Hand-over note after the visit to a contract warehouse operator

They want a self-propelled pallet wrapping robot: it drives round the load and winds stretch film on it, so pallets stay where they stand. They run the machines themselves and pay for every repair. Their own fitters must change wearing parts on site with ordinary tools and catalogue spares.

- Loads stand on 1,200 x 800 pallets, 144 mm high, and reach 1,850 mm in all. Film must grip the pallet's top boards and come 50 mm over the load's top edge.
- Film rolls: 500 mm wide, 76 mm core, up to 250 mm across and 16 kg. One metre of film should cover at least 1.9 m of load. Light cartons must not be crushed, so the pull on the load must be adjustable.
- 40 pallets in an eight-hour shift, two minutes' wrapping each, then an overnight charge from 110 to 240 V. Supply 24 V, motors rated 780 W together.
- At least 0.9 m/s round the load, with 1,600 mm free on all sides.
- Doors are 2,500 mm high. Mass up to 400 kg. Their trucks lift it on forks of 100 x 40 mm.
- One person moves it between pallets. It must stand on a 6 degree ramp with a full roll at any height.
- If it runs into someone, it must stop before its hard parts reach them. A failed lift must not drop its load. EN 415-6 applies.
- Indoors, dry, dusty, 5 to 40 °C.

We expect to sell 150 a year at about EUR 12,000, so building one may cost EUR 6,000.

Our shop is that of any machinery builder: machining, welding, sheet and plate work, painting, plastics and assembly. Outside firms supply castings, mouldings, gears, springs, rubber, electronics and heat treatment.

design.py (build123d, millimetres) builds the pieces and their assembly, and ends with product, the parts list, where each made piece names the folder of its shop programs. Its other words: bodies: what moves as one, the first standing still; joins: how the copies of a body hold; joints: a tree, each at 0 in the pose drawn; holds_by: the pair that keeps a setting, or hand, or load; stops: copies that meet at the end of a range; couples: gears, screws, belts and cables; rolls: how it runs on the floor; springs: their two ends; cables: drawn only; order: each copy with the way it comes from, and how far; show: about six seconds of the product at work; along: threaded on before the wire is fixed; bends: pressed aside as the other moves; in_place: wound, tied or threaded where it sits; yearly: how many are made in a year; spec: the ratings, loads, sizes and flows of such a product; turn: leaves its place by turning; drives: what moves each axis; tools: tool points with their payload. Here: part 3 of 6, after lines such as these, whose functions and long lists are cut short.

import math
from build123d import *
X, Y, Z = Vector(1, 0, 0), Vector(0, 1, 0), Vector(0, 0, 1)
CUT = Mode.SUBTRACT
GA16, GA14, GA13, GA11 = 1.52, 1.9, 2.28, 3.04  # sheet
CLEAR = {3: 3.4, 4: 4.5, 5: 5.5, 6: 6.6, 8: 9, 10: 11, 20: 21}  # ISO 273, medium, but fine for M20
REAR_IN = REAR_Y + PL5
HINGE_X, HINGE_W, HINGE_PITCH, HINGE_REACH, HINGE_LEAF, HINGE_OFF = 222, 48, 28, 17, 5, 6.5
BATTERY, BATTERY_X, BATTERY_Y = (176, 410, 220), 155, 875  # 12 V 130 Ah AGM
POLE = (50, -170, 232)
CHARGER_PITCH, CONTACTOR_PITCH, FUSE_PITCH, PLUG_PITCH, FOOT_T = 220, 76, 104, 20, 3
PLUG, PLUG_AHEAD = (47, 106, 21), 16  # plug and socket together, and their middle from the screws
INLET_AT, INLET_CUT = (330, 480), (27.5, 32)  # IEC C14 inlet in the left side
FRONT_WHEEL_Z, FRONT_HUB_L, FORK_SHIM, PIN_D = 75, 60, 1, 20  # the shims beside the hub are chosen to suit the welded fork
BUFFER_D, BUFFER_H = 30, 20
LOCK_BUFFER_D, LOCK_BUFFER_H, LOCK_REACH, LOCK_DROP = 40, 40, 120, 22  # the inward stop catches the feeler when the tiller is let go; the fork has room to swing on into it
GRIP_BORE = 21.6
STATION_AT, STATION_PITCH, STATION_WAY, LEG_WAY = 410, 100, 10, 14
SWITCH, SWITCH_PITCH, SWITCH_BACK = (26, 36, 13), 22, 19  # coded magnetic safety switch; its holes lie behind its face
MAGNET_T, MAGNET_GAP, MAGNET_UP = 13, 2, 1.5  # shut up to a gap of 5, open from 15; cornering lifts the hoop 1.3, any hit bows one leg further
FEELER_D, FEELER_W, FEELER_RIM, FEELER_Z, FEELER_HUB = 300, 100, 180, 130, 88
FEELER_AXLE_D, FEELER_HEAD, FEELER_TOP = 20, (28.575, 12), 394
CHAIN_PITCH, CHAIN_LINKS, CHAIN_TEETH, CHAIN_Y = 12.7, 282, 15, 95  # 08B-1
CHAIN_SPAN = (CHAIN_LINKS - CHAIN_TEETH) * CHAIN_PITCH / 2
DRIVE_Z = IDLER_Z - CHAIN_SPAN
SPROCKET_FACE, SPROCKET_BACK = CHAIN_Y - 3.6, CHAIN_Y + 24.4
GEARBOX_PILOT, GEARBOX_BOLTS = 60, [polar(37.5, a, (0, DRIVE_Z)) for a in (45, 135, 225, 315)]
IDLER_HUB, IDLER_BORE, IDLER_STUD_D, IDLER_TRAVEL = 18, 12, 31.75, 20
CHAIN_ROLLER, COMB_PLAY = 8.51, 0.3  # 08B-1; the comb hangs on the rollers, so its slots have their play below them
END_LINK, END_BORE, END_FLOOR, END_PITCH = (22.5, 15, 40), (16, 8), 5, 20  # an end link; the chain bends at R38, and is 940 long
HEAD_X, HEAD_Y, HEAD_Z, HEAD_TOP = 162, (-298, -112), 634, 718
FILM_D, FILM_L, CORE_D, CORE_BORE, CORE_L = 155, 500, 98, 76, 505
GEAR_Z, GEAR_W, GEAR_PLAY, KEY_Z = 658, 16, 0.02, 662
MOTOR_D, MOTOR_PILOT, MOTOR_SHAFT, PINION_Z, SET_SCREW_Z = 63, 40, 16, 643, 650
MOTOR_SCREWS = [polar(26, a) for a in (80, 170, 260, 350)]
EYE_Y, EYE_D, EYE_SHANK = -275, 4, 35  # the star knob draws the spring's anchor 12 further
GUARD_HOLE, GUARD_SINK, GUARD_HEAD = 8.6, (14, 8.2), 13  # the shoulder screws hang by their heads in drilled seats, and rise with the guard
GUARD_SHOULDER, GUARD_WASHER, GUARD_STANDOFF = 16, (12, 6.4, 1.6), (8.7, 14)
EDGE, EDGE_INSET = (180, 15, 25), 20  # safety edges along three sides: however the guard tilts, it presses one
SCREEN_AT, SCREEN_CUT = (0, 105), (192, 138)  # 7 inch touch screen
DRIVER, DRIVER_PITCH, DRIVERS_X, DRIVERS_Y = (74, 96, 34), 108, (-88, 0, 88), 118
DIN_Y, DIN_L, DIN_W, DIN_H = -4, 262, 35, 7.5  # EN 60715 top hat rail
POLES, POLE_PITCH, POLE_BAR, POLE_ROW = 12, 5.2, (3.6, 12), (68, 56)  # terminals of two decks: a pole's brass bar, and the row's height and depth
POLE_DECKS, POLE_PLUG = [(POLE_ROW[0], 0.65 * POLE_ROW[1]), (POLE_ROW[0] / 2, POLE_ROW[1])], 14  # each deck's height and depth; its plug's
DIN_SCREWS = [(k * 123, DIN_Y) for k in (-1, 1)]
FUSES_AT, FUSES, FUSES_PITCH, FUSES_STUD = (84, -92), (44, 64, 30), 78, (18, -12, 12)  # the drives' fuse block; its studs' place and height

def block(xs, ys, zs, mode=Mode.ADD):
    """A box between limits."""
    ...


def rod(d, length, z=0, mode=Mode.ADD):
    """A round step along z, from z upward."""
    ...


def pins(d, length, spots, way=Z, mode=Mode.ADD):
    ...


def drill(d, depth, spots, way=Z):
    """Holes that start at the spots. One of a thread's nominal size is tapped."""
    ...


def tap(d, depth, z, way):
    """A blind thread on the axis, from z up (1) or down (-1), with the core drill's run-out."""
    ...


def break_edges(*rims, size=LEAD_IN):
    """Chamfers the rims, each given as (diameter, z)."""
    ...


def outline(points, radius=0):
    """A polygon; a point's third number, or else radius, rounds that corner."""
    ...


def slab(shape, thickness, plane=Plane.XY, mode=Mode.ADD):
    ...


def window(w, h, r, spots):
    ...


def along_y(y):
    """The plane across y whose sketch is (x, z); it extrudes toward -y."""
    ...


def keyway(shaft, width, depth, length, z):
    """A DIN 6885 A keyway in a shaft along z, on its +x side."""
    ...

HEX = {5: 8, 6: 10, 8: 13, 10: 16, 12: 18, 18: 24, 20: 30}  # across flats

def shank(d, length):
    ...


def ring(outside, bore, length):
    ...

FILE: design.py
def make_feeler_tyre():
    """z = 0 in its middle plane."""
    bead, crown, half = FEELER_RIM / 2, FEELER_D / 2, FEELER_W / 2
    side = [(bead - 6, half - 16), (bead, half - 12), (bead + 16, half, 25), (crown - 2, half, 22), (crown, half - 28)]
    with BuildPart() as tyre:
        revolve(Plane.XZ * outline([(p[0], -p[1], *p[2:]) for p in side] + side[::-1]), Axis.Z)
        for z in range(-24, 25, 12):  # ribbed tread
            revolve(Plane.XZ * outline([(crown - 3.5, z - 1), (crown + 1, z - 1.8), (crown + 1, z + 1.8), (crown - 3.5, z + 1)]), Axis.Z, mode=CUT)
    return tyre.part


def make_feeler_rim():
    """Two pressed dishes on a hub tube, with the valve."""
    bead, half, hub = FEELER_RIM / 2, FEELER_W / 2, FEELER_HUB / 2 - 1
    side = [(bead - 6, half - 16), (bead, half - 12), (bead, half - 7, 1.5), (bead - 4, half - 7, 1.5), (bead - 10, half - 16), (bead - 14, 12, 6), (bead - 36, 2, 10), (25, 2, 4), (25, hub), (21, hub)]
    with BuildPart() as rim:
        revolve(Plane.XZ * outline([(p[0], -p[1], *p[2:]) for p in side] + side[::-1]), Axis.Z)
        pins(9, 32, [(bead - 20, 0, 6)], (-0.5, 0, 1))
    return rim.part


def make_feeler_bearings():
    with BuildPart() as bearings:
        rod(28, FEELER_HUB, -FEELER_HUB / 2)
        pins(42, 12, [(0, 0, 1 - FEELER_HUB / 2), (0, 0, FEELER_HUB / 2 - 13)])
        rod(FEELER_AXLE_D + 0.05, FEELER_HUB, -FEELER_HUB / 2, CUT)
    return bearings.part


def make_lift_motor():
    """y = 0 on its flange, and the output shaft on the y axis."""
    with BuildPart() as case:
        slab(window(100, 122, 10, [(0, 11)]), 90, along_y(90))
        pins(GEARBOX_PILOT, 4, [(0, 0, 0)], -Y)
        pins(76, 165, [(50, 48, 40)], X)
        with BuildSketch(Plane.YZ.offset(-66)):  # the worm's free end: a ratchet, from under the lid, winds the carriage up without power
            with Locations((48, 40)):
                RegularPolygon(HEX[6] / 2, 6, major_radius=False)
        extrude(amount=16)
        drill(25.1, 74, [(0, -4, 0)], Y)
        drill(6, 16, [(x, 0, z - DRIVE_Z) for x, z in GEARBOX_BOLTS], Y)
    return case.part


def make_lift_shaft():
    """z = 0 at the shoulder for the sprocket."""
    seat, inside = SPROCKET_BACK - SPROCKET_FACE - 0.5, REAR_IN + 69.5 - SPROCKET_BACK
    with BuildPart() as shaft:
        rod(25, inside, -inside)
        rod(SPROCKET_BORE, seat)
        break_edges((SPROCKET_BORE, seat))
        keyway(SPROCKET_BORE, 6, 3.5, 20, seat / 2)
        tap(8, 17, seat, -1)
    return shaft.part


def make_idler_sprocket():
    with BuildPart() as wheel:
        add(make_sprocket_sprocket())
        split(bisect_by=Plane.XY.offset(SPROCKET_T / 2), keep=Keep.BOTTOM)
        rod(40, 12, -6)
        rod(27.1, 12, -6, CUT)
    return wheel.part


def make_idler_race():
    with BuildPart() as race:
        rod(27, 12, -6)
        rod(19, IDLER_HUB, -IDLER_HUB / 2)
        rod(IDLER_BORE + 0.1, IDLER_HUB, -IDLER_HUB / 2, CUT)
    return race.part


def make_lift_chain():
    return Part(Compound(make_roller_chain_inner_links().solids() + make_roller_chain_outer_links().solids()).wrapped)


def make_film_motor():
    """z = 0 on its face; it hangs below."""
    with BuildPart() as case:
        rod(MOTOR_D, 70, -70)  # planetary stages
        rod(MOTOR_D - 1, 190, -190)
        rod(MOTOR_PILOT, 2.5)
        break_edges((MOTOR_D - 1, -190), size=3)
        rod(20.1, 42.5, -40, CUT)
        drill(5, 12, MOTOR_SCREWS, -Z)
    return case.part


def make_film_motor_shaft():
    with BuildPart() as shaft:
        rod(20, PINION_Z - HEAD_Z + 39.5, -39.5)
        rod(MOTOR_SHAFT, GEAR_Z + GEAR_W - HEAD_Z)
        break_edges((MOTOR_SHAFT, GEAR_Z + GEAR_W - HEAD_Z))
        keyway(MOTOR_SHAFT, 5, 3, 16, KEY_Z - HEAD_Z)
    return shaft.part


def make_battery():
    width, length, high = BATTERY
    with BuildPart() as battery:
        slab(window(width, length, 6, [(0, 0)]), high)
        block((-width / 2, width / 2), (-length / 2, POLE[1] + 25), (high - 12, high), CUT)
        pins(20, POLE[2] - high + 12, [(k * POLE[0], POLE[1], high - 12) for k in (-1, 1)])  # M8 poles
    return battery.part


def footed(size, pitch, screw):
    """A case on a foot with two screw holes along y."""
    slab(window(size[0], size[1], 3, [(0, 0)]), size[2])
    slab(window(size[0], pitch + 3 * screw, 3, [(0, 0)]), FOOT_T)
    drill(CLEAR[screw], FOOT_T, [(0, k * pitch / 2) for k in (-1, 1)])


def make_charger():
    with BuildPart() as charger:
        footed((120, 200, 70), CHARGER_PITCH, 5)
        with Locations((0, 0, 70)), GridLocations(14, 0, 8, 1):  # cooling ribs
            Box(7, 200, 16, mode=CUT)
    return charger.part


def make_contactor():
    with BuildPart() as contactor:
        footed((56, 56, 62), CONTACTOR_PITCH, 5)
        pins(8, 14, [(0, y, 62) for y in (-15, 15)])
    return contactor.part


def make_main_fuse():
    with BuildPart() as holder:
        footed((36, 84, 28), FUSE_PITCH, 5)
        pins(8, 10, [(0, -28, 28), (0, 28, 28)])
    return holder.part


def make_battery_plug():
    with BuildPart() as plug:
        slab(window(*PLUG[:2], 3, [(0, PLUG_AHEAD)]), PLUG[2])
        drill(CLEAR[4], PLUG[2], [(k * PLUG_PITCH / 2, 0) for k in (-1, 1)])
    return plug.part


def make_inlet_boot():
    """In the inlet's place; it is stretched 5 % over the inlet's body, behind the snaps."""
    wide, high = INLET_CUT[0] - 1.8, INLET_CUT[1] - 2
    with BuildPart() as boot:
        slab(window(wide + 5, high + 5, 4.8, [(0, 0)]), 39, Plane.XY.offset(-50))
        slab(window(wide, high, 1.5, [(0, 0)]), 37.5, Plane.XY.offset(-48.5), CUT)
        rod(16, 1.5, -50, CUT)
    return boot.part


def make_bumper_switch():
    """x = 0 on its sensing face."""
    deep, wide, high = SWITCH
    with BuildPart() as switch:
        slab(window(deep, wide, 2, [(-deep / 2, 0)]), high)
        drill(CLEAR[4], high, [(-SWITCH_BACK, k * SWITCH_PITCH / 2) for k in (-1, 1)])
    return switch.part


def make_switch_magnet():
    """z = 0 on the hoop."""
    with BuildPart() as magnet:
        slab(window(*SWITCH[1:], 2, [(0, 0)]), MAGNET_T)
        drill(4, 8, [(k * SWITCH_PITCH / 2, 0) for k in (-1, 1)])
    return magnet.part


def make_end_link():
    """An end of the energy chain; z = 0 on its seat, and the cables, tied to it, run along y."""
    wide, high, length = END_LINK
    with BuildPart() as link:
        slab(window(wide, high, 1.5, [(0, high / 2)]), length, along_y(length / 2))
        slab(window(*END_BORE, 1, [(0, END_FLOOR + END_BORE[1] / 2)]), length, along_y(length / 2), CUT)
        drill(4, END_FLOOR, [(0, k * END_PITCH / 2) for k in (-1, 1)])
    return link.part


def make_safety_edge():
    """The switch lies in the hollow's crown; the walls fold behind it."""
    length, wide, high = EDGE
    with BuildPart() as edge:
        slab(outline([(-wide / 2, 0), (wide / 2, 0), (wide / 2, high, 6), (-wide / 2, high, 6)]), length, Plane.YZ.offset(-length / 2))
        slab(window(wide - 3, high - 10, 3, [(0, high / 2 - 2)]), length - 10, Plane.YZ.offset(5 - length / 2), CUT)
    return edge.part


def make_spring_anchor():
    """z = 0 in the middle of its eye; the thread runs down -z."""
    with BuildPart() as anchor:
        shank(8, EYE_SHANK)
        rod(8, EYE_D / 2 + 3)
        for side in (-1, 1):
            block((side * 1.5, side * 5), (-5, 5), (-5, EYE_D + 3), CUT)
        drill(EYE_D, 8, [(-4, 0, 0)], X)
    return anchor.part


STAR_D, STAR_H, STAR_HUB, STAR_BUSH = 40, 26, (14, 13), 10.5  # DIN 6336


def make_star_knob():
    with BuildPart() as knob:
        with BuildSketch(Plane.XY.offset(STAR_HUB[1])) as star:
            Circle(STAR_D / 2)
            with PolarLocations(0.56 * STAR_D, 7):
                Circle(0.15 * STAR_D, mode=CUT)
            fillet(star.vertices(), 0.06 * STAR_D)
        extrude(amount=STAR_H - STAR_HUB[1])
        with Locations((0, 0, STAR_H - 0.9 * STAR_D)):
            Sphere(0.9 * STAR_D, mode=Mode.INTERSECT)
        fillet(knob.faces().sort_by(Axis.Z)[-1].edges(), 0.03 * STAR_D)
        rod(*STAR_HUB)
        rod(STAR_BUSH, STAR_H, mode=CUT)
    return knob.part


def hinge_leaf(knuckles):
    """The pin is the x axis; the leaf reaches toward -y, and lies on z = -HINGE_OFF."""
    top = HINGE_LEAF - HINGE_OFF
    slab(window(HINGE_W, 17.5, 2, [(0, -15.25)]), HINGE_LEAF, Plane.XY.offset(-HINGE_OFF))
    for start, end in knuckles:
        pins(12, end - start, [(start, 0, 0)], X)
        block((start, end), (-9, 0), (-HINGE_OFF + 0.5, top))
    with Locations(*[(k * HINGE_PITCH / 2, -HINGE_REACH, top) for k in (-1, 1)]):
        CounterSinkHole(CLEAR[5] / 2, 2.24 * 5 / 2, counter_sink_angle=90)


def make_hinge_base():
    with BuildPart() as leaf:
        hinge_leaf([(-HINGE_W / 2 + 2, -10.2), (10.2, HINGE_W / 2 - 2)])
        pins(5, 2 * 10.2, [(-10.2, 0, 0)], X)
    return leaf.part


def make_hinge_flap():
    with BuildPart() as leaf:
        hinge_leaf([(-10, 10)])
        drill(5.1, HINGE_W, [(-HINGE_W / 2, 0, 0)], X)
    return leaf.part


def barrel_sensor(d, length):
    """z = 0 on its sensing face."""
    with BuildPart() as sensor:
        rod(d, length)
        break_edges((d, 0), (d, length))
    return sensor.part


def make_button_station():
    with BuildPart() as station:
        slab(window(STATION_PITCH + 20, 46, 6, [(0, 0)]), 36)
        pins(24, 6, [(-22, 0, 36), (22, 0, 36)])  # forward, reverse
        drill(CLEAR[4], 36, [(k * STATION_PITCH / 2, 0) for k in (-1, 1)])
        drill(8, 36, [(k * STATION_PITCH / 2, 0, 6) for k in (-1, 1)])
    return station.part


def make_grip():
    """z = 0 on the end of the bar."""
    with BuildPart() as grip:
        rod(31, 114, -110)
        fillet(grip.edges().sort_by(Axis.Z)[-1], 5)
        rod(GRIP_BORE, 110, -110, CUT)
    return grip.part


def edge_grommet(hole, panel):
    with BuildPart() as grommet:
        rod(hole, panel, -panel)
        pins(1.15 * hole, 2, [(0, 0, 0), (0, 0, -panel - 2)])
        rod(hole - 4, panel + 4, -panel - 2, CUT)
    return grommet.part


def make_touch_screen():
    """z = 0 on the panel's face."""
    wide, high = SCREEN_CUT
    with BuildPart() as screen:
        slab(window(wide + 12, high + 12, 5, [(0, 0)]), 5)
        slab(window(154, 86, 1, [(0, 0)]), 1, Plane.XY.offset(4), CUT)
        slab(window(wide - 1, high - 1, 2, [(0, 0)]), 30, Plane.XY.offset(-30))
    return screen.part


def make_screen_clamp():
    wide, high = SCREEN_CUT
    with BuildPart() as clamp:
        slab(window(wide + 11, high + 11, 4, [(0, 0)]), 8, Plane.XY.offset(-8 - GA16))
        slab(window(wide - 1, high - 1, 2, [(0, 0)]), 8, Plane.XY.offset(-8 - GA16), CUT)
    return clamp.part


def make_key_switch():
    """z = 0 on the wall's face; the key is in."""
    with BuildPart() as switch:
        rod(30, 9)
        break_edges((30, 9), size=2)
        rod(22, 16, -16)
        rod(19, 40, -40)
        slab(window(20, 28, 8, [(0, 22)]), 2.2, along_y(1.1))
    return switch.part


def make_motor_driver():
    with BuildPart() as driver:
        footed(DRIVER, DRIVER_PITCH, 4)
        with Locations((0, 8, DRIVER[2])), GridLocations(9, 0, 7, 1):  # heat sink
            Box(5, DRIVER[1] - 16, 20, mode=CUT)
    return driver.part


def make_fuse_block():
    """Three blade fuses on the plus stud, and a bus on the minus stud."""
    pitch, aside, high = FUSES_STUD
    with BuildPart() as fuses:
        footed(FUSES, FUSES_PITCH, 4)
        pins(6, high, [(aside, k * pitch, FUSES[2]) for k in (-1, 1)])
        with Locations((2, pitch, FUSES[2] + 3)), GridLocations(0, 8, 1, 3):
            Box(12, 5, 6)
    return fuses.part


def make_din_rail():
    with BuildPart() as rail:
        half = [(12.5, 1), (12.5, DIN_H), (DIN_W / 2, DIN_H), (DIN_W / 2, DIN_H - 1), (13.5, DIN_H - 1), (13.5, 0)]
        slab(outline(half + [(-y, z) for y, z in half[::-1]]), DIN_L, Plane.YZ.offset(-DIN_L / 2))
        drill(CLEAR[4], 1, [(x, 0) for x, _ in DIN_SCREWS])
    return rail.part


def rail_unit(wide, tall, deep):
    """z = 0 under the rail, whose lips the foot grips; the terminals are on its two shoulders."""
    with BuildPart() as unit:
        block((-wide / 2, wide / 2), (-tall / 2, tall / 2), (DIN_H - 3, 0.65 * deep))
        block((-wide / 2, wide / 2), (-tall / 4, tall / 4), (DIN_H, deep))
        block((-wide / 2, wide / 2), (-DIN_W / 2, DIN_W / 2), (DIN_H - 1, DIN_H), CUT)
        block((-wide / 2, wide / 2), (0.6 - DIN_W / 2, DIN_W / 2 - 0.6), (0, DIN_H), CUT)
    return unit.part


def make_terminal_bars():
    with BuildPart() as bars:
        for tall, deep in POLE_DECKS:
            with Locations((0, 0, deep)), GridLocations(POLE_PITCH, 0, POLES, 1):
                Box(POLE_BAR[0], tall, POLE_BAR[1], align=(Align.CENTER, Align.CENTER, Align.MAX))
    return bars.part

def make_terminal_plug():
    """Takes a multicore cable; it lies against the lower end of a deck, with its top at z = 0."""
    with BuildPart() as plug:
        block((-POLES * POLE_PITCH / 2, POLES * POLE_PITCH / 2), (-POLE_PLUG, 0), (-POLE_PLUG, 0))
    return plug.part


def make_rail_terminals():
    with BuildPart() as row:
        add(rail_unit(POLES * POLE_PITCH, *POLE_ROW))
        add(make_terminal_bars(), mode=CUT)
    return row.part


def make_film_roll():
    return ring(FILM_D, CORE_D, FILM_L)


def make_film_core():
    return ring(CORE_D, CORE_BORE, CORE_L)


# ================================================================ catalogue units
SPROCKET_PITCH = 12.7  # chain pitch
SPROCKET_ROLLER = 8.51  # chain roller diameter
SPROCKET_N = 15  # teeth
SPROCKET_T = 7.2  # tooth width
SPROCKET_PCD = 61.08  # pitch diameter
SPROCKET_OD = 66.2  # diameter over the tips
SPROCKET_BORE = 20  # bore
SPROCKET_HUB = 45  # hub diameter
SPROCKET_L = 28  # overall length, teeth and hub
SPROCKET_KEY = 6  # keyway width; 0 for a pilot bore
SPROCKET_KEY_TOP = 12.8  # keyway's floor from the bore's axis
SPROCKET_SCREW = 6  # set screw thread; 0 for a pilot bore


def make_sprocket_sprocket():
    seat, flank = 0.505 * SPROCKET_ROLLER, 0.12 * SPROCKET_ROLLER * (SPROCKET_N + 2)  # radii of a roller's seat and of the tooth's flank
    t = math.radians(70 - 45 / SPROCKET_N)  # half the angle that the seat spans
    side = 0.13 * SPROCKET_PITCH  # the teeth narrow to the tips by this on each face
    root = SPROCKET_OD / 2 - 0.5 * SPROCKET_PITCH
    p = SPROCKET_PCD / 2
    end = (p - seat * math.cos(t), seat * math.sin(t))  # where seat and flank meet
    mid, (fx, fy) = p - seat, (p - (seat + flank) * math.cos(t), (seat + flank) * math.sin(t))  # seat's floor; flank's centre
    far = math.hypot(fx, fy)
    r = min(SPROCKET_OD / 2 + 0.3, far + 0.98 * flank)
    turn = math.atan2(fy, fx) - math.acos((far ** 2 + r ** 2 - flank ** 2) / (2 * far * r))
    tip = (r * math.cos(turn), r * math.sin(turn))  # where the flank leaves the tips' circle
    a = (math.atan2(end[1] - fy, end[0] - fx) + math.atan2(tip[1] - fy, tip[0] - fx)) / 2
    on = (fx + flank * math.cos(a), fy + flank * math.sin(a))
    with BuildPart() as sprocket:
        with BuildSketch(Plane.XZ):
            with BuildLine():  # half the section
                Polyline((0, -SPROCKET_T / 2), (root, -SPROCKET_T / 2), (SPROCKET_OD / 2, side - SPROCKET_T / 2), (SPROCKET_OD / 2, SPROCKET_T / 2 - side), (root, SPROCKET_T / 2), (SPROCKET_HUB / 2, SPROCKET_T / 2), (SPROCKET_HUB / 2, SPROCKET_L - SPROCKET_T / 2), (0, SPROCKET_L - SPROCKET_T / 2), close=True)
            make_face()
        revolve(axis=Axis.Z)
        with BuildSketch(mode=Mode.PRIVATE) as gap:
            with BuildLine():  # between two teeth
                ThreePointArc(end, (mid, 0), (end[0], -end[1]))
                ThreePointArc((end[0], -end[1]), (on[0], -on[1]), (tip[0], -tip[1]))
                Polyline((tip[0], -tip[1]), (r + 1, -tip[1]), (r + 1, tip[1]), tip)
                ThreePointArc(tip, on, end)
            make_face()
        with BuildSketch(Plane.XY.offset(-SPROCKET_T / 2)):
            with PolarLocations(0, SPROCKET_N):
                add(gap.sketch)
        extrude(amount=SPROCKET_T, mode=Mode.SUBTRACT)
        Cylinder(SPROCKET_BORE / 2, 3 * SPROCKET_L, mode=Mode.SUBTRACT)
        if SPROCKET_KEY:
            with Locations((SPROCKET_KEY_TOP / 2, 0, 0)):
                Box(SPROCKET_KEY_TOP, SPROCKET_KEY, 3 * SPROCKET_L, mode=Mode.SUBTRACT)
            with Locations(Location((SPROCKET_HUB / 4, 0, SPROCKET_L / 2), (0, 90, 0)), Location((0, SPROCKET_HUB / 4, SPROCKET_L / 2), (90, 0, 0))):
                Cylinder(SPROCKET_SCREW / 2, SPROCKET_HUB / 2 + 1, mode=Mode.SUBTRACT)  # set screws, one on the key
    return sprocket.part


ROLLER_CHAIN_PITCH = 12.7  # pitch
ROLLER_CHAIN_LINKS = CHAIN_LINKS  # length in pitches, an even number
ROLLER_CHAIN_ROLLER = CHAIN_ROLLER  # roller diameter
ROLLER_CHAIN_B1 = 7.75  # width between the inner plates
ROLLER_CHAIN_B2 = 11.3  # width over an inner link
ROLLER_CHAIN_PIN = 4.45  # pin diameter
ROLLER_CHAIN_PIN_L = 17.0  # pin length: width over the whole chain
ROLLER_CHAIN_H = 11.81  # plate height
ROLLER_CHAIN_WAIST = 9.4  # plate height in its middle; H where the plates are straight
ROLLER_CHAIN_ROWS = [0]  # middle of each row of rollers
ROLLER_CHAIN_PLATES = [[-6.475, 1.55], [6.475, 1.55]]  # outer plates: middle and thickness of each
ROLLER_CHAIN_N1 = 15  # teeth of sprocket 1
ROLLER_CHAIN_N2 = CHAIN_TEETH  # teeth of sprocket 2
ROLLER_CHAIN_C = CHAIN_SPAN  # distance between the sprockets' axes


def roller_chain_helper():
    # where each link's middle lies: the pins step by one pitch, clockwise from the top of sprocket 1
    r1, r2 = [ROLLER_CHAIN_PITCH / 2 / math.sin(math.pi / n) for n in (ROLLER_CHAIN_N1, ROLLER_CHAIN_N2)]
    a = math.asin((r1 - r2) / ROLLER_CHAIN_C)
    run, wrap2 = ROLLER_CHAIN_C * math.cos(a) / ROLLER_CHAIN_PITCH, ROLLER_CHAIN_N2 * (0.5 - a / math.pi)  # in pitches
    pins = []
    for s in range(ROLLER_CHAIN_LINKS):
        if s < run:  # upper run
            pins.append(Vector(r1 * math.sin(a), r1 * math.cos(a)) + Vector(math.cos(a), -math.sin(a)) * s * ROLLER_CHAIN_PITCH)
        elif s < run + wrap2:  # round sprocket 2
            pins.append(Vector(ROLLER_CHAIN_C, 0) + Vector(0, r2).rotate(Axis.Z, -math.degrees(a) - (s - run) * 360 / ROLLER_CHAIN_N2))
        elif s < 2 * run + wrap2:  # lower run
            pins.append(Vector(ROLLER_CHAIN_C + r2 * math.sin(a), -r2 * math.cos(a)) - Vector(math.cos(a), math.sin(a)) * (s - run - wrap2) * ROLLER_CHAIN_PITCH)
        else:  # round sprocket 1
            pins.append(Vector(0, -r1).rotate(Axis.Z, math.degrees(a) - (s - 2 * run - wrap2) * 360 / ROLLER_CHAIN_N1))
    return [Location((p + q) / 2, (0, 0, math.degrees(math.atan2(q.Y - p.Y, q.X - p.X)))) for p, q in zip(pins, pins[1:] + pins[:1])]


def make_roller_chain_inner_links():
    with BuildPart() as link:
        for z in ROLLER_CHAIN_ROWS:
            with BuildSketch(Plane.XY.offset(z - ROLLER_CHAIN_B2 / 2)):
                SlotCenterToCenter(ROLLER_CHAIN_PITCH, ROLLER_CHAIN_H)
                if ROLLER_CHAIN_WAIST < ROLLER_CHAIN_H:
                    with Locations((0, (ROLLER_CHAIN_WAIST + ROLLER_CHAIN_PITCH) / 2), (0, -(ROLLER_CHAIN_WAIST + ROLLER_CHAIN_PITCH) / 2)):
                        Circle(ROLLER_CHAIN_PITCH / 2, mode=Mode.SUBTRACT)
            extrude(amount=ROLLER_CHAIN_B2)
            with Locations((0, 0, z)):
                Box(2 * ROLLER_CHAIN_PITCH + ROLLER_CHAIN_H, ROLLER_CHAIN_H, ROLLER_CHAIN_B1, mode=Mode.SUBTRACT)  # between the two plates
            with Locations((-ROLLER_CHAIN_PITCH / 2, 0, z), (ROLLER_CHAIN_PITCH / 2, 0, z)):
                Cylinder(ROLLER_CHAIN_ROLLER / 2, ROLLER_CHAIN_B1)
        with Locations((-ROLLER_CHAIN_PITCH / 2, 0), (ROLLER_CHAIN_PITCH / 2, 0)):
            Cylinder(ROLLER_CHAIN_PIN / 2 + 0.04, 2 * ROLLER_CHAIN_PIN_L, mode=Mode.SUBTRACT)
    return Part(Compound([link.part.solids()[k].moved(place) for place in roller_chain_helper()[::2] for k in range(len(ROLLER_CHAIN_ROWS))]).wrapped)


def make_roller_chain_outer_links():
    with BuildPart() as link:
        for z, thick in ROLLER_CHAIN_PLATES:
            with BuildSketch(Plane.XY.offset(z - thick / 2)):
                SlotCenterToCenter(ROLLER_CHAIN_PITCH, ROLLER_CHAIN_H)
                if ROLLER_CHAIN_WAIST < ROLLER_CHAIN_H:
                    with Locations((0, (ROLLER_CHAIN_WAIST + ROLLER_CHAIN_PITCH) / 2), (0, -(ROLLER_CHAIN_WAIST + ROLLER_CHAIN_PITCH) / 2)):
                        Circle(ROLLER_CHAIN_PITCH / 2, mode=Mode.SUBTRACT)
            extrude(amount=thick)
        with Locations((-ROLLER_CHAIN_PITCH / 2, 0), (ROLLER_CHAIN_PITCH / 2, 0)):
            Cylinder(ROLLER_CHAIN_PIN / 2, ROLLER_CHAIN_PIN_L)
    return Part(Compound([link.part.solid().moved(place) for place in roller_chain_helper()[1::2]]).wrapped)


WHEEL_POLYURETHANE_D = 150  # diameter over the tread
WHEEL_POLYURETHANE_W = 50  # tread width
WHEEL_POLYURETHANE_HUB = FRONT_HUB_L  # hub length over the bearings' inner rings, between the fork's cheeks
WHEEL_POLYURETHANE_BORE = 20  # bearings' bore, for the axle
WHEEL_POLYURETHANE_SEAT = 47  # bearings' outside diameter
WHEEL_POLYURETHANE_WIDE = 14  # width of one bearing
WHEEL_POLYURETHANE_BOSS = 57  # hub diameter
WHEEL_POLYURETHANE_RIM = 130  # diameter under the tread
WHEEL_POLYURETHANE_WALL = 6.0  # thickness of web and rim; the ribs have 0.8 of it
WHEEL_POLYURETHANE_RIBS = 6  # ribs a side


def make_wheel_polyurethane_centre():
    inside = WHEEL_POLYURETHANE_RIM / 2 - WHEEL_POLYURETHANE_WALL
    with BuildPart() as centre:
        with Locations((0, 0, WHEEL_POLYURETHANE_HUB / 2)):
            Cylinder(WHEEL_POLYURETHANE_RIM / 2, WHEEL_POLYURETHANE_W)
            Cylinder(inside, WHEEL_POLYURETHANE_W, mode=Mode.SUBTRACT)
            Cylinder(inside + 0.1, WHEEL_POLYURETHANE_WALL)  # web
            if WHEEL_POLYURETHANE_RIBS:
                with PolarLocations((inside + WHEEL_POLYURETHANE_BOSS / 2) / 2, WHEEL_POLYURETHANE_RIBS):
                    Box(inside - WHEEL_POLYURETHANE_BOSS / 2 + 2, WHEEL_POLYURETHANE_WALL * 0.8, WHEEL_POLYURETHANE_W * 0.7)
            Cylinder(WHEEL_POLYURETHANE_BOSS / 2, WHEEL_POLYURETHANE_HUB - 1)
            Cylinder(WHEEL_POLYURETHANE_SEAT / 2 - 2, WHEEL_POLYURETHANE_HUB, mode=Mode.SUBTRACT)
        with Locations((0, 0, (0.5 + WHEEL_POLYURETHANE_WIDE) / 2), (0, 0, WHEEL_POLYURETHANE_HUB - (0.5 + WHEEL_POLYURETHANE_WIDE) / 2)):
            Cylinder(WHEEL_POLYURETHANE_SEAT / 2, WHEEL_POLYURETHANE_WIDE + 0.5, mode=Mode.SUBTRACT)  # bearing seats
    return centre.part


def make_wheel_polyurethane_tread():
    with BuildPart() as tread:
        with Locations((0, 0, WHEEL_POLYURETHANE_HUB / 2)):
            Cylinder(WHEEL_POLYURETHANE_D / 2, WHEEL_POLYURETHANE_W)
            fillet(tread.edges(), 3)
            Cylinder(WHEEL_POLYURETHANE_RIM / 2, WHEEL_POLYURETHANE_W, mode=Mode.SUBTRACT)
    return tread.part


def make_wheel_polyurethane_bearings():
    with BuildPart() as bearings:
        with Locations((0, 0, WHEEL_POLYURETHANE_HUB / 2)):
            Cylinder(WHEEL_POLYURETHANE_BORE / 2 + 2.5, WHEEL_POLYURETHANE_HUB)  # inner rings and the spacer tube between them
        with Locations((0, 0, 0.5 + WHEEL_POLYURETHANE_WIDE / 2), (0, 0, WHEEL_POLYURETHANE_HUB - 0.5 - WHEEL_POLYURETHANE_WIDE / 2)):
            Cylinder(WHEEL_POLYURETHANE_SEAT / 2, WHEEL_POLYURETHANE_WIDE - 0.6)
            Cylinder(WHEEL_POLYURETHANE_SEAT / 2 - 2.5, WHEEL_POLYURETHANE_WIDE, mode=Mode.SUBTRACT)
            Cylinder(WHEEL_POLYURETHANE_SEAT / 2 - 2.4, WHEEL_POLYURETHANE_WIDE - 2)  # shields, set back between the rings
            Cylinder(WHEEL_POLYURETHANE_BORE / 2 + 2.5, WHEEL_POLYURETHANE_WIDE)
        with Locations((0, 0, WHEEL_POLYURETHANE_HUB / 2)):
            Cylinder(WHEEL_POLYURETHANE_BORE / 2, WHEEL_POLYURETHANE_HUB, mode=Mode.SUBTRACT)
    return bearings.part


RUBBER_BUFFER = (BUFFER_D, BUFFER_H, 20, 7)  # diameter, height over the plates, stud below the lower plate, depth of the tapped hole in the upper one
LOCK_BUFFER = (LOCK_BUFFER_D, LOCK_BUFFER_H, 23, 8)
RUBBER_BUFFER_THREAD = 8  # thread, major diameter
RUBBER_BUFFER_PLATE = 2  # thickness of the plates


def rubber_buffer_helper(d, studs, nuts):
    low = (Align.CENTER, Align.CENTER, Align.MIN)
    with BuildPart() as plate:
        Cylinder(d / 2 - 0.3, RUBBER_BUFFER_PLATE, align=low)
        for length in studs:
            with Locations((0, 0, -length)):
                Cylinder(RUBBER_BUFFER_THREAD / 2, length + 0.1, align=low)
            chamfer(plate.faces().sort_by(Axis.Z)[0].edges(), 0.12 * RUBBER_BUFFER_THREAD)
        for depth in nuts:  # a closed bush, riveted in the plate and buried in the rubber
            Cylinder(0.78 * RUBBER_BUFFER_THREAD, depth + 1, align=low)
            Cylinder(RUBBER_BUFFER_THREAD / 2, depth, align=low, mode=Mode.SUBTRACT)
    return plate.part


def make_rubber_buffer_lower_plate(size=RUBBER_BUFFER):
    d, _, stud, _ = size
    return rubber_buffer_helper(d, [stud], [])


def make_rubber_buffer_rubber_body(size=RUBBER_BUFFER):
    d, high, _, depth = size
    with BuildPart() as rubber:
        with Locations((0, 0, high / 2)):
            Cylinder(d / 2, high - 2 * RUBBER_BUFFER_PLATE)
        with Locations((0, 0, high)):
            Cylinder(0.78 * RUBBER_BUFFER_THREAD + 0.02, 2 * depth + 2.04, mode=Mode.SUBTRACT)
    return rubber.part


def make_rubber_buffer_upper_plate(size=RUBBER_BUFFER):
    d, high, _, depth = size
    with BuildPart() as plate:
        with Locations(Location((0, 0, high), (180, 0, 0))):
            add(rubber_buffer_helper(d, [], [depth]))
    return plate.part


FLANGED_BUSH_BORE = 20  # shaft diameter
FLANGED_BUSH_OD = 23  # housing bore
FLANGED_BUSH_L = 16.5  # length in all, flange included
FLANGED_BUSH_FLANGE = 30  # flange diameter
FLANGED_BUSH_T = 1.5  # flange thickness
FLANGED_BUSH_CH = 1.2  # length of the lead-in outside


def make_flanged_bush_bush():
    with BuildPart() as bush:
        with Locations((0, 0, FLANGED_BUSH_T - FLANGED_BUSH_L)):
            Cylinder(FLANGED_BUSH_OD / 2, FLANGED_BUSH_L, align=(Align.CENTER, Align.CENTER, Align.MIN))
        chamfer(bush.edges().filter_by(GeomType.CIRCLE).sort_by(Axis.Z)[0], FLANGED_BUSH_CH, FLANGED_BUSH_CH * math.tan(math.radians(30)), reference=bush.faces().filter_by(GeomType.CYLINDER)[0])
        Cylinder(FLANGED_BUSH_FLANGE / 2, FLANGED_BUSH_T, align=(Align.CENTER, Align.CENTER, Align.MIN))
        Cylinder(FLANGED_BUSH_BORE / 2, 3 * FLANGED_BUSH_L, mode=Mode.SUBTRACT)
        rims = bush.edges().filter_by(GeomType.CIRCLE)
        chamfer(rims.group_by(Axis.Z)[-1].sort_by(SortBy.RADIUS)[0], 0.3 * FLANGED_BUSH_T)
        fillet(rims.group_by(Axis.Z)[-1].sort_by(SortBy.RADIUS)[-1], 0.2 * FLANGED_BUSH_T)
    return bush.part


SHOULDER_SCREW_D = 8  # shoulder diameter, h8
SHOULDER_SCREW_L = GUARD_SHOULDER  # shoulder length, +0.25 / 0
SHOULDER_SCREW_M = 6  # thread, major diameter
SHOULDER_SCREW_PITCH = 1  # thread pitch
SHOULDER_SCREW_B = 11  # thread length below the shoulder, neck included
SHOULDER_SCREW_NECK = 4.58  # neck diameter between thread and shoulder
SHOULDER_SCREW_NECKW = 2.6  # neck length, without thread
SHOULDER_SCREW_RELIEF = 2  # grinding relief under the head, where the shoulder doesn't guide
SHOULDER_SCREW_HEAD = GUARD_HEAD  # head diameter
SHOULDER_SCREW_K = 5.5  # head height
SHOULDER_SCREW_HEX = 4  # hexagon socket, across flats
SHOULDER_SCREW_SOCKET = 3.3  # socket depth


def make_shoulder_screw_screw():
    down = (Align.CENTER, Align.CENTER, Align.MAX)
    with BuildPart() as screw:
        with Locations((0, 0, SHOULDER_SCREW_L + SHOULDER_SCREW_K)):
            Cylinder(SHOULDER_SCREW_HEAD / 2, SHOULDER_SCREW_K, align=down)
        chamfer(screw.edges().group_by(Axis.Z)[-1], 0.04 * SHOULDER_SCREW_HEAD)
        with BuildSketch(Plane.XY.offset(SHOULDER_SCREW_L + SHOULDER_SCREW_K)):
            RegularPolygon(SHOULDER_SCREW_HEX / 2, 6, major_radius=False)
        extrude(amount=-SHOULDER_SCREW_SOCKET, mode=Mode.SUBTRACT)
        with Locations((0, 0, SHOULDER_SCREW_L)):
            Cylinder(0.47 * SHOULDER_SCREW_D, SHOULDER_SCREW_RELIEF, align=down)
        with Locations((0, 0, SHOULDER_SCREW_L - SHOULDER_SCREW_RELIEF)):
            Cylinder(SHOULDER_SCREW_D / 2, SHOULDER_SCREW_L - SHOULDER_SCREW_RELIEF, align=down)  # the ground shoulder
        chamfer(screw.edges().group_by(Axis.Z)[0], 0.03 * SHOULDER_SCREW_D)
        Cylinder(SHOULDER_SCREW_NECK / 2, SHOULDER_SCREW_NECKW, align=down)
        with Locations((0, 0, -SHOULDER_SCREW_NECKW)):
            Cylinder(SHOULDER_SCREW_M / 2, SHOULDER_SCREW_B - SHOULDER_SCREW_NECKW, align=down)  # the thread, at its major diameter
        chamfer(screw.edges().group_by(Axis.Z)[0], 0.6 * SHOULDER_SCREW_PITCH)
    return screw.part


RING_TERMINAL_HOLE = 5.3  # hole in the ring
RING_TERMINAL_B = 9.5  # ring's outer diameter
RING_TERMINAL_T = 0.8  # ring thickness
RING_TERMINAL_F = 7.3  # from the stud's axis to the sleeve
RING_TERMINAL_H = 10.5  # sleeve length
RING_TERMINAL_BARREL = 4.0  # barrel's outer diameter; its bore is BARREL - 2 T
RING_TERMINAL_BARRELL = 4.8  # barrel length
RING_TERMINAL_SLEEVE = 4.9  # sleeve diameter before crimping


def make_ring_terminal_terminal():
    with BuildPart() as terminal:
        with BuildSketch():
            Circle(RING_TERMINAL_B / 2)
            with Locations((RING_TERMINAL_F / 2 - 0.1, 0)):
                Rectangle(RING_TERMINAL_F - 0.2, 0.85 * RING_TERMINAL_BARREL)  # the neck, which runs into the barrel
            Circle(RING_TERMINAL_HOLE / 2, mode=Mode.SUBTRACT)
        extrude(amount=RING_TERMINAL_T)
        with BuildSketch(Plane.YZ.offset(RING_TERMINAL_F - 0.8)):
            with Locations((0, RING_TERMINAL_BARREL / 2)):
                Circle(RING_TERMINAL_BARREL / 2)
                Circle(RING_TERMINAL_BARREL / 2 - RING_TERMINAL_T, mode=Mode.SUBTRACT)
        extrude(amount=RING_TERMINAL_BARRELL)
    return terminal.part


def make_ring_terminal_sleeve():
    with BuildPart() as sleeve:
        with BuildSketch(Plane.YZ.offset(RING_TERMINAL_F)):
            with Locations((0, RING_TERMINAL_BARREL / 2)):
                Circle(RING_TERMINAL_SLEEVE / 2)
                Circle(RING_TERMINAL_BARREL / 2 + 0.03, mode=Mode.SUBTRACT)
        extrude(amount=RING_TERMINAL_H)
        fillet(sleeve.edges().filter_by(GeomType.CIRCLE).group_by(Axis.X)[-1].sort_by(SortBy.RADIUS)[-1], 0.2)
    return sleeve.part


CONTROL_KNOB_D = 25  # grip diameter
CONTROL_KNOB_SKIRT = 25  # diameter of the skirt, or of the grip where there is none
CONTROL_KNOB_H = 17  # height
CONTROL_KNOB_SHAFT = 6  # bore
CONTROL_KNOB_FLAT = 4.5  # from the flat to the far side of the bore; over SHAFT where there is no flat
CONTROL_KNOB_TEETH = 0  # teeth of the shaft's knurl, 0 for a smooth shaft
CONTROL_KNOB_DEPTH = 14  # how far the shaft enters, from the underside
CONTROL_KNOB_NUT = 21  # diameter of the hollow that covers the shaft's nut
CONTROL_KNOB_NUT_H = 3  # depth of that hollow
CONTROL_KNOB_FLUTES = 24  # flutes round the grip


def make_control_knob_knob():
    low = Align.CENTER, Align.CENTER, Align.MIN
    with BuildPart() as knob:
        Cylinder(CONTROL_KNOB_SKIRT / 2, 1.5, align=low)
        with Locations((0, 0, 1.5)):
            Cone(CONTROL_KNOB_SKIRT / 2, CONTROL_KNOB_D / 2, 1.5, align=low) if CONTROL_KNOB_SKIRT > CONTROL_KNOB_D else Cylinder(CONTROL_KNOB_D / 2, 1.5, align=low)
        with BuildSketch(Plane.XY.offset(3)):
            Circle(CONTROL_KNOB_D / 2)
            with PolarLocations(CONTROL_KNOB_D / 2 + 0.25, CONTROL_KNOB_FLUTES, 180 / CONTROL_KNOB_FLUTES):
                Circle(0.055 * CONTROL_KNOB_D + 0.1, mode=Mode.SUBTRACT)
        extrude(amount=CONTROL_KNOB_H - 4)
        with Locations((0, 0, CONTROL_KNOB_H - 1)):
            Cone(CONTROL_KNOB_D / 2, CONTROL_KNOB_D / 2 - 0.8, 1, align=low)
        Cylinder(CONTROL_KNOB_NUT / 2, CONTROL_KNOB_NUT_H, align=low, mode=Mode.SUBTRACT)
        if CONTROL_KNOB_NUT > 11:  # larger knobs are hollow round the hub
            with BuildSketch():
                Circle(CONTROL_KNOB_NUT / 2)
                Circle(4.75, mode=Mode.SUBTRACT)
            extrude(amount=CONTROL_KNOB_H - 2.5, mode=Mode.SUBTRACT)
        with BuildSketch():
            Circle(CONTROL_KNOB_SHAFT / 2)
            with Locations((0, CONTROL_KNOB_FLAT)):
                Rectangle(CONTROL_KNOB_SHAFT, CONTROL_KNOB_SHAFT, mode=Mode.SUBTRACT)  # the shaft's flat
            for k in range(CONTROL_KNOB_TEETH):
                with PolarLocations(CONTROL_KNOB_SHAFT / 2, 1, 20 * k):
                    Rectangle(0.4, 0.4, rotation=45)
        extrude(amount=CONTROL_KNOB_DEPTH, mode=Mode.SUBTRACT)
        with Locations((0, 0.25 * CONTROL_KNOB_D, CONTROL_KNOB_H - 0.4)):
            Box(1.2, 0.3 * CONTROL_KNOB_D, 0.4, align=low, mode=Mode.SUBTRACT)  # room for the mark
    return knob.part


def make_control_knob_mark():
    with BuildPart() as mark:
        with Locations((0, 0.25 * CONTROL_KNOB_D, CONTROL_KNOB_H - 0.4)):
            Box(1.2, 0.3 * CONTROL_KNOB_D, 0.4, align=(Align.CENTER, Align.CENTER, Align.MIN))
    return mark.part


POTENTIOMETER_D = 16.5  # body diameter
POTENTIOMETER_DEPTH = 8.5  # body depth behind the panel
POTENTIOMETER_BUSH = 7  # bush thread, major diameter
POTENTIOMETER_BUSH_L = 7  # bush length from the panel's back
POTENTIOMETER_SHAFT = 6  # shaft diameter
POTENTIOMETER_LEN = 20  # shaft's end from the panel's back
POTENTIOMETER_FLATS = [[4.5, 10]]  # flat on a D shaft: thickness left, length
POTENTIOMETER_SPLINES = []  # teeth round a splined, split shaft
POTENTIOMETER_SPLINE_L = 0  # length of the splines and the split
POTENTIOMETER_NUT = 10  # nut across flats
POTENTIOMETER_PANEL = 2  # panel thickness for which the nut is drawn
POTENTIOMETER_TAB_Y = 7.8  # locating tab, from the shaft's axis along x
POTENTIOMETER_LUG = 5  # lug spacing
POTENTIOMETER_REACH = 17.5  # lug ends from the shaft's axis
POTENTIOMETER_REAR_LUGS = []  # x of the built-in switch's lugs


def make_potentiometer_body():
    with BuildPart() as body:
        with Locations((0, 0, -POTENTIOMETER_DEPTH / 2)):
            Cylinder(POTENTIOMETER_D / 2, POTENTIOMETER_DEPTH)
        fillet(body.edges().sort_by(Axis.Z)[0], 0.8)
        with Locations((0, -POTENTIOMETER_REACH / 2 + 2.5, -2.6)):  # the track's board, with the lugs riveted on
            Box(3 * POTENTIOMETER_LUG - 1, POTENTIOMETER_REACH - 5, 1.4)
        with Locations(*[(x, -POTENTIOMETER_REACH / 2, -3.55) for x in (-POTENTIOMETER_LUG, 0, POTENTIOMETER_LUG)]):
            Box(2.2, POTENTIOMETER_REACH, 0.5)
        with Locations(*[(x, 1 - POTENTIOMETER_REACH, -3.55) for x in (-POTENTIOMETER_LUG, 0, POTENTIOMETER_LUG)]):
            Cylinder(0.6, 1, mode=Mode.SUBTRACT)
        for x in POTENTIOMETER_REAR_LUGS:  # lugs of the built-in switch
            with Locations((x, 0, -POTENTIOMETER_DEPTH - 2.5)):
                Box(2.2, 0.5, 5)
        with Locations((0, 0, POTENTIOMETER_BUSH_L / 2)):
            Cylinder(POTENTIOMETER_BUSH / 2, POTENTIOMETER_BUSH_L)
        chamfer(body.edges().sort_by(Axis.Z)[-1], 0.3)
        with Locations((POTENTIOMETER_TAB_Y, 0, 0.5)):
            Box(0.9, 2.4, 2)  # bent from the front plate
        with Locations((0, 0, -1.5)):
            Cylinder(POTENTIOMETER_SHAFT / 2 + 0.06, POTENTIOMETER_BUSH_L + 2, align=(Align.CENTER, Align.CENTER, Align.MIN), mode=Mode.SUBTRACT)
    return body.part


def make_potentiometer_shaft():
    with BuildPart() as shaft:
        with Locations((0, 0, POTENTIOMETER_LEN / 2 - 0.7)):
            Cylinder(POTENTIOMETER_SHAFT / 2, POTENTIOMETER_LEN + 1.4)
        chamfer(shaft.edges().sort_by(Axis.Z)[-1], 0.5)
        for thick, length in POTENTIOMETER_FLATS:
            with Locations((0, thick - POTENTIOMETER_SHAFT / 2 + 5, POTENTIOMETER_LEN - length / 2)):
                Box(10, 10, length, mode=Mode.SUBTRACT)
        for teeth in POTENTIOMETER_SPLINES:
            with Locations((0, 0, POTENTIOMETER_LEN - POTENTIOMETER_SPLINE_L / 2)):
                Box(1, 10, POTENTIOMETER_SPLINE_L, mode=Mode.SUBTRACT)  # the split lets the knob spring on
                with PolarLocations(POTENTIOMETER_SHAFT / 2, teeth, start_angle=180 / teeth):
                    Box(0.5, 0.4, POTENTIOMETER_SPLINE_L, mode=Mode.SUBTRACT)
    return shaft.part


def make_potentiometer_nut():
    with BuildPart() as nut:
        with BuildSketch(Plane.XY.offset(POTENTIOMETER_PANEL)):
            Circle(POTENTIOMETER_NUT / 2 + 0.8)  # washer
        extrude(amount=0.5)
        with BuildSketch(Plane.XY.offset(POTENTIOMETER_PANEL + 0.5)):
            RegularPolygon(POTENTIOMETER_NUT / 2, 6, major_radius=False)
        extrude(amount=2)
        with Locations((0, 0, POTENTIOMETER_PANEL)):
            Cylinder(POTENTIOMETER_BUSH / 2 + 0.03, 10, mode=Mode.SUBTRACT)
    return nut.part


EMERGENCY_STOP_D = 22  # threaded body in the hole
EMERGENCY_STOP_COLLAR = 29.5  # collar diameter
EMERGENCY_STOP_COLLAR_H = 11  # collar height
EMERGENCY_STOP_HEAD = 40  # mushroom head diameter
EMERGENCY_STOP_HEAD_H = 19  # head height
EMERGENCY_STOP_RISE = 39  # head's top above the panel, without a key
EMERGENCY_STOP_TRAVEL = 5  # travel to the latch
EMERGENCY_STOP_KEY_D = 0  # lock barrel in the head, 0 for twist release
EMERGENCY_STOP_PANEL = 2  # panel thickness that it is drawn for
EMERGENCY_STOP_MAX_PANEL = 5  # thickest panel
EMERGENCY_STOP_NUT = 29  # fixing ring diameter
EMERGENCY_STOP_NUT_H = 6  # fixing ring height
EMERGENCY_STOP_DEEP = 47  # depth behind the panel's front, without solder tabs
EMERGENCY_STOP_BLOCK_W = 10  # width of one contact block
EMERGENCY_STOP_BLOCK_L = 38  # length of the contact blocks
EMERGENCY_STOP_BLOCKS = 2  # contact blocks side by side
EMERGENCY_STOP_SCREW = 5.5  # head of a terminal screw, turned from behind (0: solder tabs)
EMERGENCY_STOP_TERM_W = 0  # solder tab's width (0: screw terminals)
EMERGENCY_STOP_TERM_T = 0  # solder tab's thickness
EMERGENCY_STOP_TERM_L = 0  # solder tab's length


def make_emergency_stop_body():
    with BuildPart() as body:
        Cylinder(EMERGENCY_STOP_COLLAR / 2, EMERGENCY_STOP_COLLAR_H, align=(Align.CENTER, Align.CENTER, Align.MIN))
        fillet(body.edges().group_by(Axis.Z)[-1], 1.2)
        Cylinder(EMERGENCY_STOP_D / 2, EMERGENCY_STOP_MAX_PANEL + EMERGENCY_STOP_NUT_H + 2, rotation=(180, 0, 0), align=(Align.CENTER, Align.CENTER, Align.MIN))
        with Locations((0, 0, EMERGENCY_STOP_COLLAR_H)):
            Cylinder(0.41 * EMERGENCY_STOP_D + 0.15, 2 * EMERGENCY_STOP_TRAVEL + 2, mode=Mode.SUBTRACT)  # the head's stem slides here
    return body.part


def make_emergency_stop_head():
    with BuildPart() as head:
        with Locations((0, 0, EMERGENCY_STOP_RISE - EMERGENCY_STOP_HEAD_H / 2)):
            Cylinder(EMERGENCY_STOP_HEAD / 2, EMERGENCY_STOP_HEAD_H)
        fillet(head.edges().group_by(Axis.Z)[-1], 0.5 * EMERGENCY_STOP_HEAD_H)
        fillet(head.edges().group_by(Axis.Z)[0], 1.5)
        with Locations((0, 0, EMERGENCY_STOP_COLLAR_H - 0.8)):
            Cylinder(0.41 * EMERGENCY_STOP_D, EMERGENCY_STOP_RISE - EMERGENCY_STOP_COLLAR_H - 2, align=(Align.CENTER, Align.CENTER, Align.MIN))
        if EMERGENCY_STOP_KEY_D:
            with Locations((0, 0, EMERGENCY_STOP_RISE - 1)):
                Cylinder(EMERGENCY_STOP_KEY_D / 2, 5, align=(Align.CENTER, Align.CENTER, Align.MIN))
            with Locations((0, 0, EMERGENCY_STOP_RISE + 4)):
                Box(2, 0.55 * EMERGENCY_STOP_KEY_D, 6, mode=Mode.SUBTRACT)  # keyway
        else:
            with BuildSketch(Plane.XY.offset(EMERGENCY_STOP_RISE)):  # arrows that show the way to turn
                for a in (0, 120, 240):
                    SlotArc(CenterArc((0, 0), 0.19 * EMERGENCY_STOP_HEAD, a, 60), 0.035 * EMERGENCY_STOP_HEAD)
                    with Locations(Location((0.19 * EMERGENCY_STOP_HEAD * math.cos(math.radians(a)), 0.19 * EMERGENCY_STOP_HEAD * math.sin(math.radians(a)), 0), (0, 0, a + 30))):
                        RegularPolygon(0.07 * EMERGENCY_STOP_HEAD, 3)
            extrude(amount=-0.7, mode=Mode.SUBTRACT)
    return head.part


def make_emergency_stop_nut():
    with BuildPart() as nut:
        with Locations((0, 0, -EMERGENCY_STOP_PANEL - EMERGENCY_STOP_NUT_H / 2)):
            Cylinder(EMERGENCY_STOP_NUT / 2, EMERGENCY_STOP_NUT_H)
            with PolarLocations(EMERGENCY_STOP_NUT / 2, 12):
                Cylinder(0.05 * EMERGENCY_STOP_NUT, EMERGENCY_STOP_NUT_H, mode=Mode.SUBTRACT)
            Cylinder(EMERGENCY_STOP_D / 2, EMERGENCY_STOP_NUT_H, mode=Mode.SUBTRACT)
    return nut.part


def make_emergency_stop_contacts():
    top = -EMERGENCY_STOP_MAX_PANEL - EMERGENCY_STOP_NUT_H - 2
    with BuildPart() as contacts:
        with Locations((0, 0, top - 3)):
            Box(EMERGENCY_STOP_COLLAR, EMERGENCY_STOP_COLLAR, 6)  # coupling on the body's end
        fillet(contacts.edges().filter_by(Axis.Z), 2)
        with Locations((0, 0, (top - 6 - EMERGENCY_STOP_DEEP) / 2)):
            with GridLocations(EMERGENCY_STOP_BLOCK_W, 0, EMERGENCY_STOP_BLOCKS, 1):
                Box(EMERGENCY_STOP_BLOCK_W - 0.3, EMERGENCY_STOP_BLOCK_L, EMERGENCY_STOP_DEEP + top - 6)
        if EMERGENCY_STOP_SCREW:
            with GridLocations(EMERGENCY_STOP_BLOCK_W, EMERGENCY_STOP_BLOCK_L, EMERGENCY_STOP_BLOCKS, 2):
                with Locations((0, 0, 8 - EMERGENCY_STOP_DEEP)):
                    Box(4.5, 12, 4.5, mode=Mode.SUBTRACT)  # the wire goes in at the block's end
            with GridLocations(EMERGENCY_STOP_BLOCK_W, EMERGENCY_STOP_BLOCK_L - 10, EMERGENCY_STOP_BLOCKS, 2):
                with Locations((0, 0, -EMERGENCY_STOP_DEEP)):
                    Cylinder(EMERGENCY_STOP_SCREW / 2 + 0.5, 6, mode=Mode.SUBTRACT)
                with Locations((0, 0, 2.2 - EMERGENCY_STOP_DEEP)):
                    Cylinder(EMERGENCY_STOP_SCREW / 2, 2.4)  # terminal screw, sunk
                with Locations((0, 0, 1 - EMERGENCY_STOP_DEEP)):
                    Box(EMERGENCY_STOP_SCREW, 1, 1.6, mode=Mode.SUBTRACT)
        else:
            with Locations((0, 0, -EMERGENCY_STOP_DEEP - EMERGENCY_STOP_TERM_L / 2)):
                with GridLocations(EMERGENCY_STOP_BLOCK_W, EMERGENCY_STOP_BLOCK_L - 1.6 * EMERGENCY_STOP_TERM_W, EMERGENCY_STOP_BLOCKS, 2):
                    Box(EMERGENCY_STOP_TERM_W, EMERGENCY_STOP_TERM_T, EMERGENCY_STOP_TERM_L)
    return contacts.part


INDUSTRIAL_PUSH_BUTTON_BEZEL = 29.5  # bezel diameter
INDUSTRIAL_PUSH_BUTTON_BEZEL_H = 11  # bezel height
INDUSTRIAL_PUSH_BUTTON_THREAD = 22  # barrel thread, major diameter
INDUSTRIAL_PUSH_BUTTON_BUTTON = 22.5  # button diameter
INDUSTRIAL_PUSH_BUTTON_RAISE = 0  # button's top above the bezel
INDUSTRIAL_PUSH_BUTTON_TRAVEL = 4  # button travel
INDUSTRIAL_PUSH_BUTTON_PANEL = 2  # panel thickness for which the nut is drawn
INDUSTRIAL_PUSH_BUTTON_BLOCKS = [-10]  # x of each contact block's middle
INDUSTRIAL_PUSH_BUTTON_BLOCK_L = 40  # contact block length, along y
INDUSTRIAL_PUSH_BUTTON_DEPTH = 52  # depth behind the panel's front


def make_industrial_push_button_barrel():
    with BuildPart() as barrel:
        with Locations((0, 0, INDUSTRIAL_PUSH_BUTTON_BEZEL_H / 2)):
            Cylinder(INDUSTRIAL_PUSH_BUTTON_BEZEL / 2, INDUSTRIAL_PUSH_BUTTON_BEZEL_H)
        chamfer(barrel.edges().sort_by(Axis.Z)[-1], 2.2)
        with Locations((0, 0, -9)):
            Cylinder(INDUSTRIAL_PUSH_BUTTON_THREAD / 2, 18)
        with Locations((0, 0, 1)):
            Cylinder(INDUSTRIAL_PUSH_BUTTON_BUTTON / 2 + 0.15, 20, align=(Align.CENTER, Align.CENTER, Align.MIN), mode=Mode.SUBTRACT)
        with Locations((0, INDUSTRIAL_PUSH_BUTTON_THREAD / 2, -0.8)):
            Box(3, 2.4, 1.6)  # key for the notch in the panel
    return barrel.part


def make_industrial_push_button_button():
    with BuildPart() as button:
        with Locations((0, 0, 1.2 + INDUSTRIAL_PUSH_BUTTON_TRAVEL)):
            Cylinder(INDUSTRIAL_PUSH_BUTTON_BUTTON / 2, INDUSTRIAL_PUSH_BUTTON_BEZEL_H + INDUSTRIAL_PUSH_BUTTON_RAISE - 1.2 - INDUSTRIAL_PUSH_BUTTON_TRAVEL, align=(Align.CENTER, Align.CENTER, Align.MIN))
        fillet(button.edges().sort_by(Axis.Z)[-1], 0.8)
    return button.part


def make_industrial_push_button_nut():
    with BuildPart() as nut:
        with BuildSketch(Plane.XY.offset(-INDUSTRIAL_PUSH_BUTTON_PANEL)):
            Circle(14)
            with PolarLocations(14, 12):
                Circle(1, mode=Mode.SUBTRACT)  # grips for the ring spanner
            Circle(INDUSTRIAL_PUSH_BUTTON_THREAD / 2 + 0.05, mode=Mode.SUBTRACT)
        extrude(amount=-5)
    return nut.part


def make_industrial_push_button_blocks():
    with BuildPart() as blocks:
        with BuildSketch(Plane.XY.offset(-14)):
            RectangleRounded(30, INDUSTRIAL_PUSH_BUTTON_BLOCK_L, 2)  # collar that clips on the barrel
        extrude(amount=-10)
        with Locations((0, 0, -14)):
            Cylinder(INDUSTRIAL_PUSH_BUTTON_THREAD / 2 + 0.05, 8, mode=Mode.SUBTRACT)
        with Locations(*[(x, 0, -12 - INDUSTRIAL_PUSH_BUTTON_DEPTH / 2) for x in INDUSTRIAL_PUSH_BUTTON_BLOCKS]):
            Box(9.6, INDUSTRIAL_PUSH_BUTTON_BLOCK_L - 2, INDUSTRIAL_PUSH_BUTTON_DEPTH - 24)
        with Locations(*[(x, s * (INDUSTRIAL_PUSH_BUTTON_BLOCK_L / 2 - 6), -INDUSTRIAL_PUSH_BUTTON_DEPTH) for x in INDUSTRIAL_PUSH_BUTTON_BLOCKS for s in (-1, 1)]):
            Cylinder(3.3, 8, mode=Mode.SUBTRACT)  # terminal screws
        with Locations(*[(x, s * (INDUSTRIAL_PUSH_BUTTON_BLOCK_L / 2 - 6), -INDUSTRIAL_PUSH_BUTTON_DEPTH + 3) for x in INDUSTRIAL_PUSH_BUTTON_BLOCKS for s in (-1, 1)]):
            Cylinder(2.8, 2.4)
            Box(6, 0.8, 1.2, align=(Align.CENTER, Align.CENTER, Align.MAX), mode=Mode.SUBTRACT)
    return blocks.part


IEC_INLET_W = 31  # overall width
IEC_INLET_H = 36  # overall height
IEC_INLET_CORE = 31  # width of the flange without its screw lugs
IEC_INLET_T = 3  # flange thickness
IEC_INLET_CUT_W = 27.5  # cut-out width
IEC_INLET_CUT_H = 32  # cut-out height
IEC_INLET_CUT_R = 2  # largest corner radius of the cut-out
IEC_INLET_SCREWS = []  # screws from the middle, along x; none if it snaps in
IEC_INLET_SCREW = 3.4  # screw hole, countersunk for M3
IEC_INLET_CLIPS = [-1, 1]  # sides with a snap, -1 and 1; none if it is screwed
IEC_INLET_PANEL = 3  # panel thickness (snap-in: exact, screwed: the most)
IEC_INLET_INLET_Y = 5  # middle of the inlet above the middle of the cut-out
IEC_INLET_FUSE_Y = [-10.2]  # middle of the fuse drawer; none without a fuse
IEC_INLET_BEHIND = 24  # depth of the body behind the panel's outside
IEC_INLET_TAB = 6.3  # tab width, 0.8 thick
IEC_INLET_TAB_L = 8  # tab length


def make_iec_inlet_inlet():
    floor = IEC_INLET_T - 16.5  # the pins stand on it
    with BuildPart() as inlet:
        with BuildSketch():
            RectangleRounded(IEC_INLET_CORE, IEC_INLET_H, 2)
            for x in IEC_INLET_SCREWS:
                with Locations((x, 0)):
                    Circle(IEC_INLET_W / 2 - abs(x))
            make_hull()
        extrude(amount=IEC_INLET_T)
        with BuildSketch():
            RectangleRounded(IEC_INLET_CUT_W - 0.4, IEC_INLET_CUT_H - 0.4, IEC_INLET_CUT_R + 0.3)
        extrude(amount=-IEC_INLET_BEHIND)
        with BuildSketch(Plane.XY.offset(IEC_INLET_T)):
            with Locations((0, IEC_INLET_INLET_Y)):
                Polygon((-12.3, -8.3), (12.3, -8.3), (12.3, 3.3), (7.3, 8.3), (-7.3, 8.3), (-12.3, 3.3), align=None)
        extrude(amount=-16.5, mode=Mode.SUBTRACT)
        with Locations((-7, IEC_INLET_INLET_Y - 2, floor - 0.5), (7, IEC_INLET_INLET_Y - 2, floor - 0.5), (0, IEC_INLET_INLET_Y + 2, floor - 0.5)):
            Box(2, 4, 15.5, align=(Align.CENTER, Align.CENTER, Align.MIN))
        with Locations((-7, IEC_INLET_INLET_Y - 2, -IEC_INLET_BEHIND), (7, IEC_INLET_INLET_Y - 2, -IEC_INLET_BEHIND), (0, IEC_INLET_INLET_Y + 2, -IEC_INLET_BEHIND)):
            Box(0.8, IEC_INLET_TAB, 2 * IEC_INLET_TAB_L)
        for x in IEC_INLET_SCREWS:
            with Locations((x, 0, IEC_INLET_T)):
                CounterSinkHole(IEC_INLET_SCREW / 2, 3.2)
        for side in IEC_INLET_CLIPS:  # snaps that spring out behind the panel
            with BuildSketch(Plane.XZ):
                Polygon((side * (IEC_INLET_CUT_W / 2 - 0.5), -IEC_INLET_PANEL - 0.1), (side * (IEC_INLET_CUT_W / 2 + 1), -IEC_INLET_PANEL - 0.1), (side * (IEC_INLET_CUT_W / 2 - 0.5), -IEC_INLET_PANEL - 7), align=None)
            extrude(amount=4, both=True)
        for y in IEC_INLET_FUSE_Y:
            with BuildSketch(Plane.XY.offset(IEC_INLET_T)):
                with Locations((0, y)):
                    Rectangle(24, 8)
                    Rectangle(23, 7, mode=Mode.SUBTRACT)
                with Locations((0, y + 3)):
                    Rectangle(7, 2)  # notch to pull the drawer out
            extrude(amount=-1.5, mode=Mode.SUBTRACT)
    return inlet.part


CABLE_GLAND_D = 20  # entry thread, major diameter
CABLE_GLAND_TL = 9  # length of the entry thread, from the hexagon
CABLE_GLAND_RING = 1  # sealing ring under the hexagon, squeezed
CABLE_GLAND_S = 25  # spanner size of body and dome nut
CABLE_GLAND_H = 27  # height above the panel, tightened
CABLE_GLAND_HEX = 6.5  # top of the body's hexagon above the panel
CABLE_GLAND_NECK = 21.2  # neck inside the dome nut
CABLE_GLAND_SEAL = 17.2  # outside of the seal
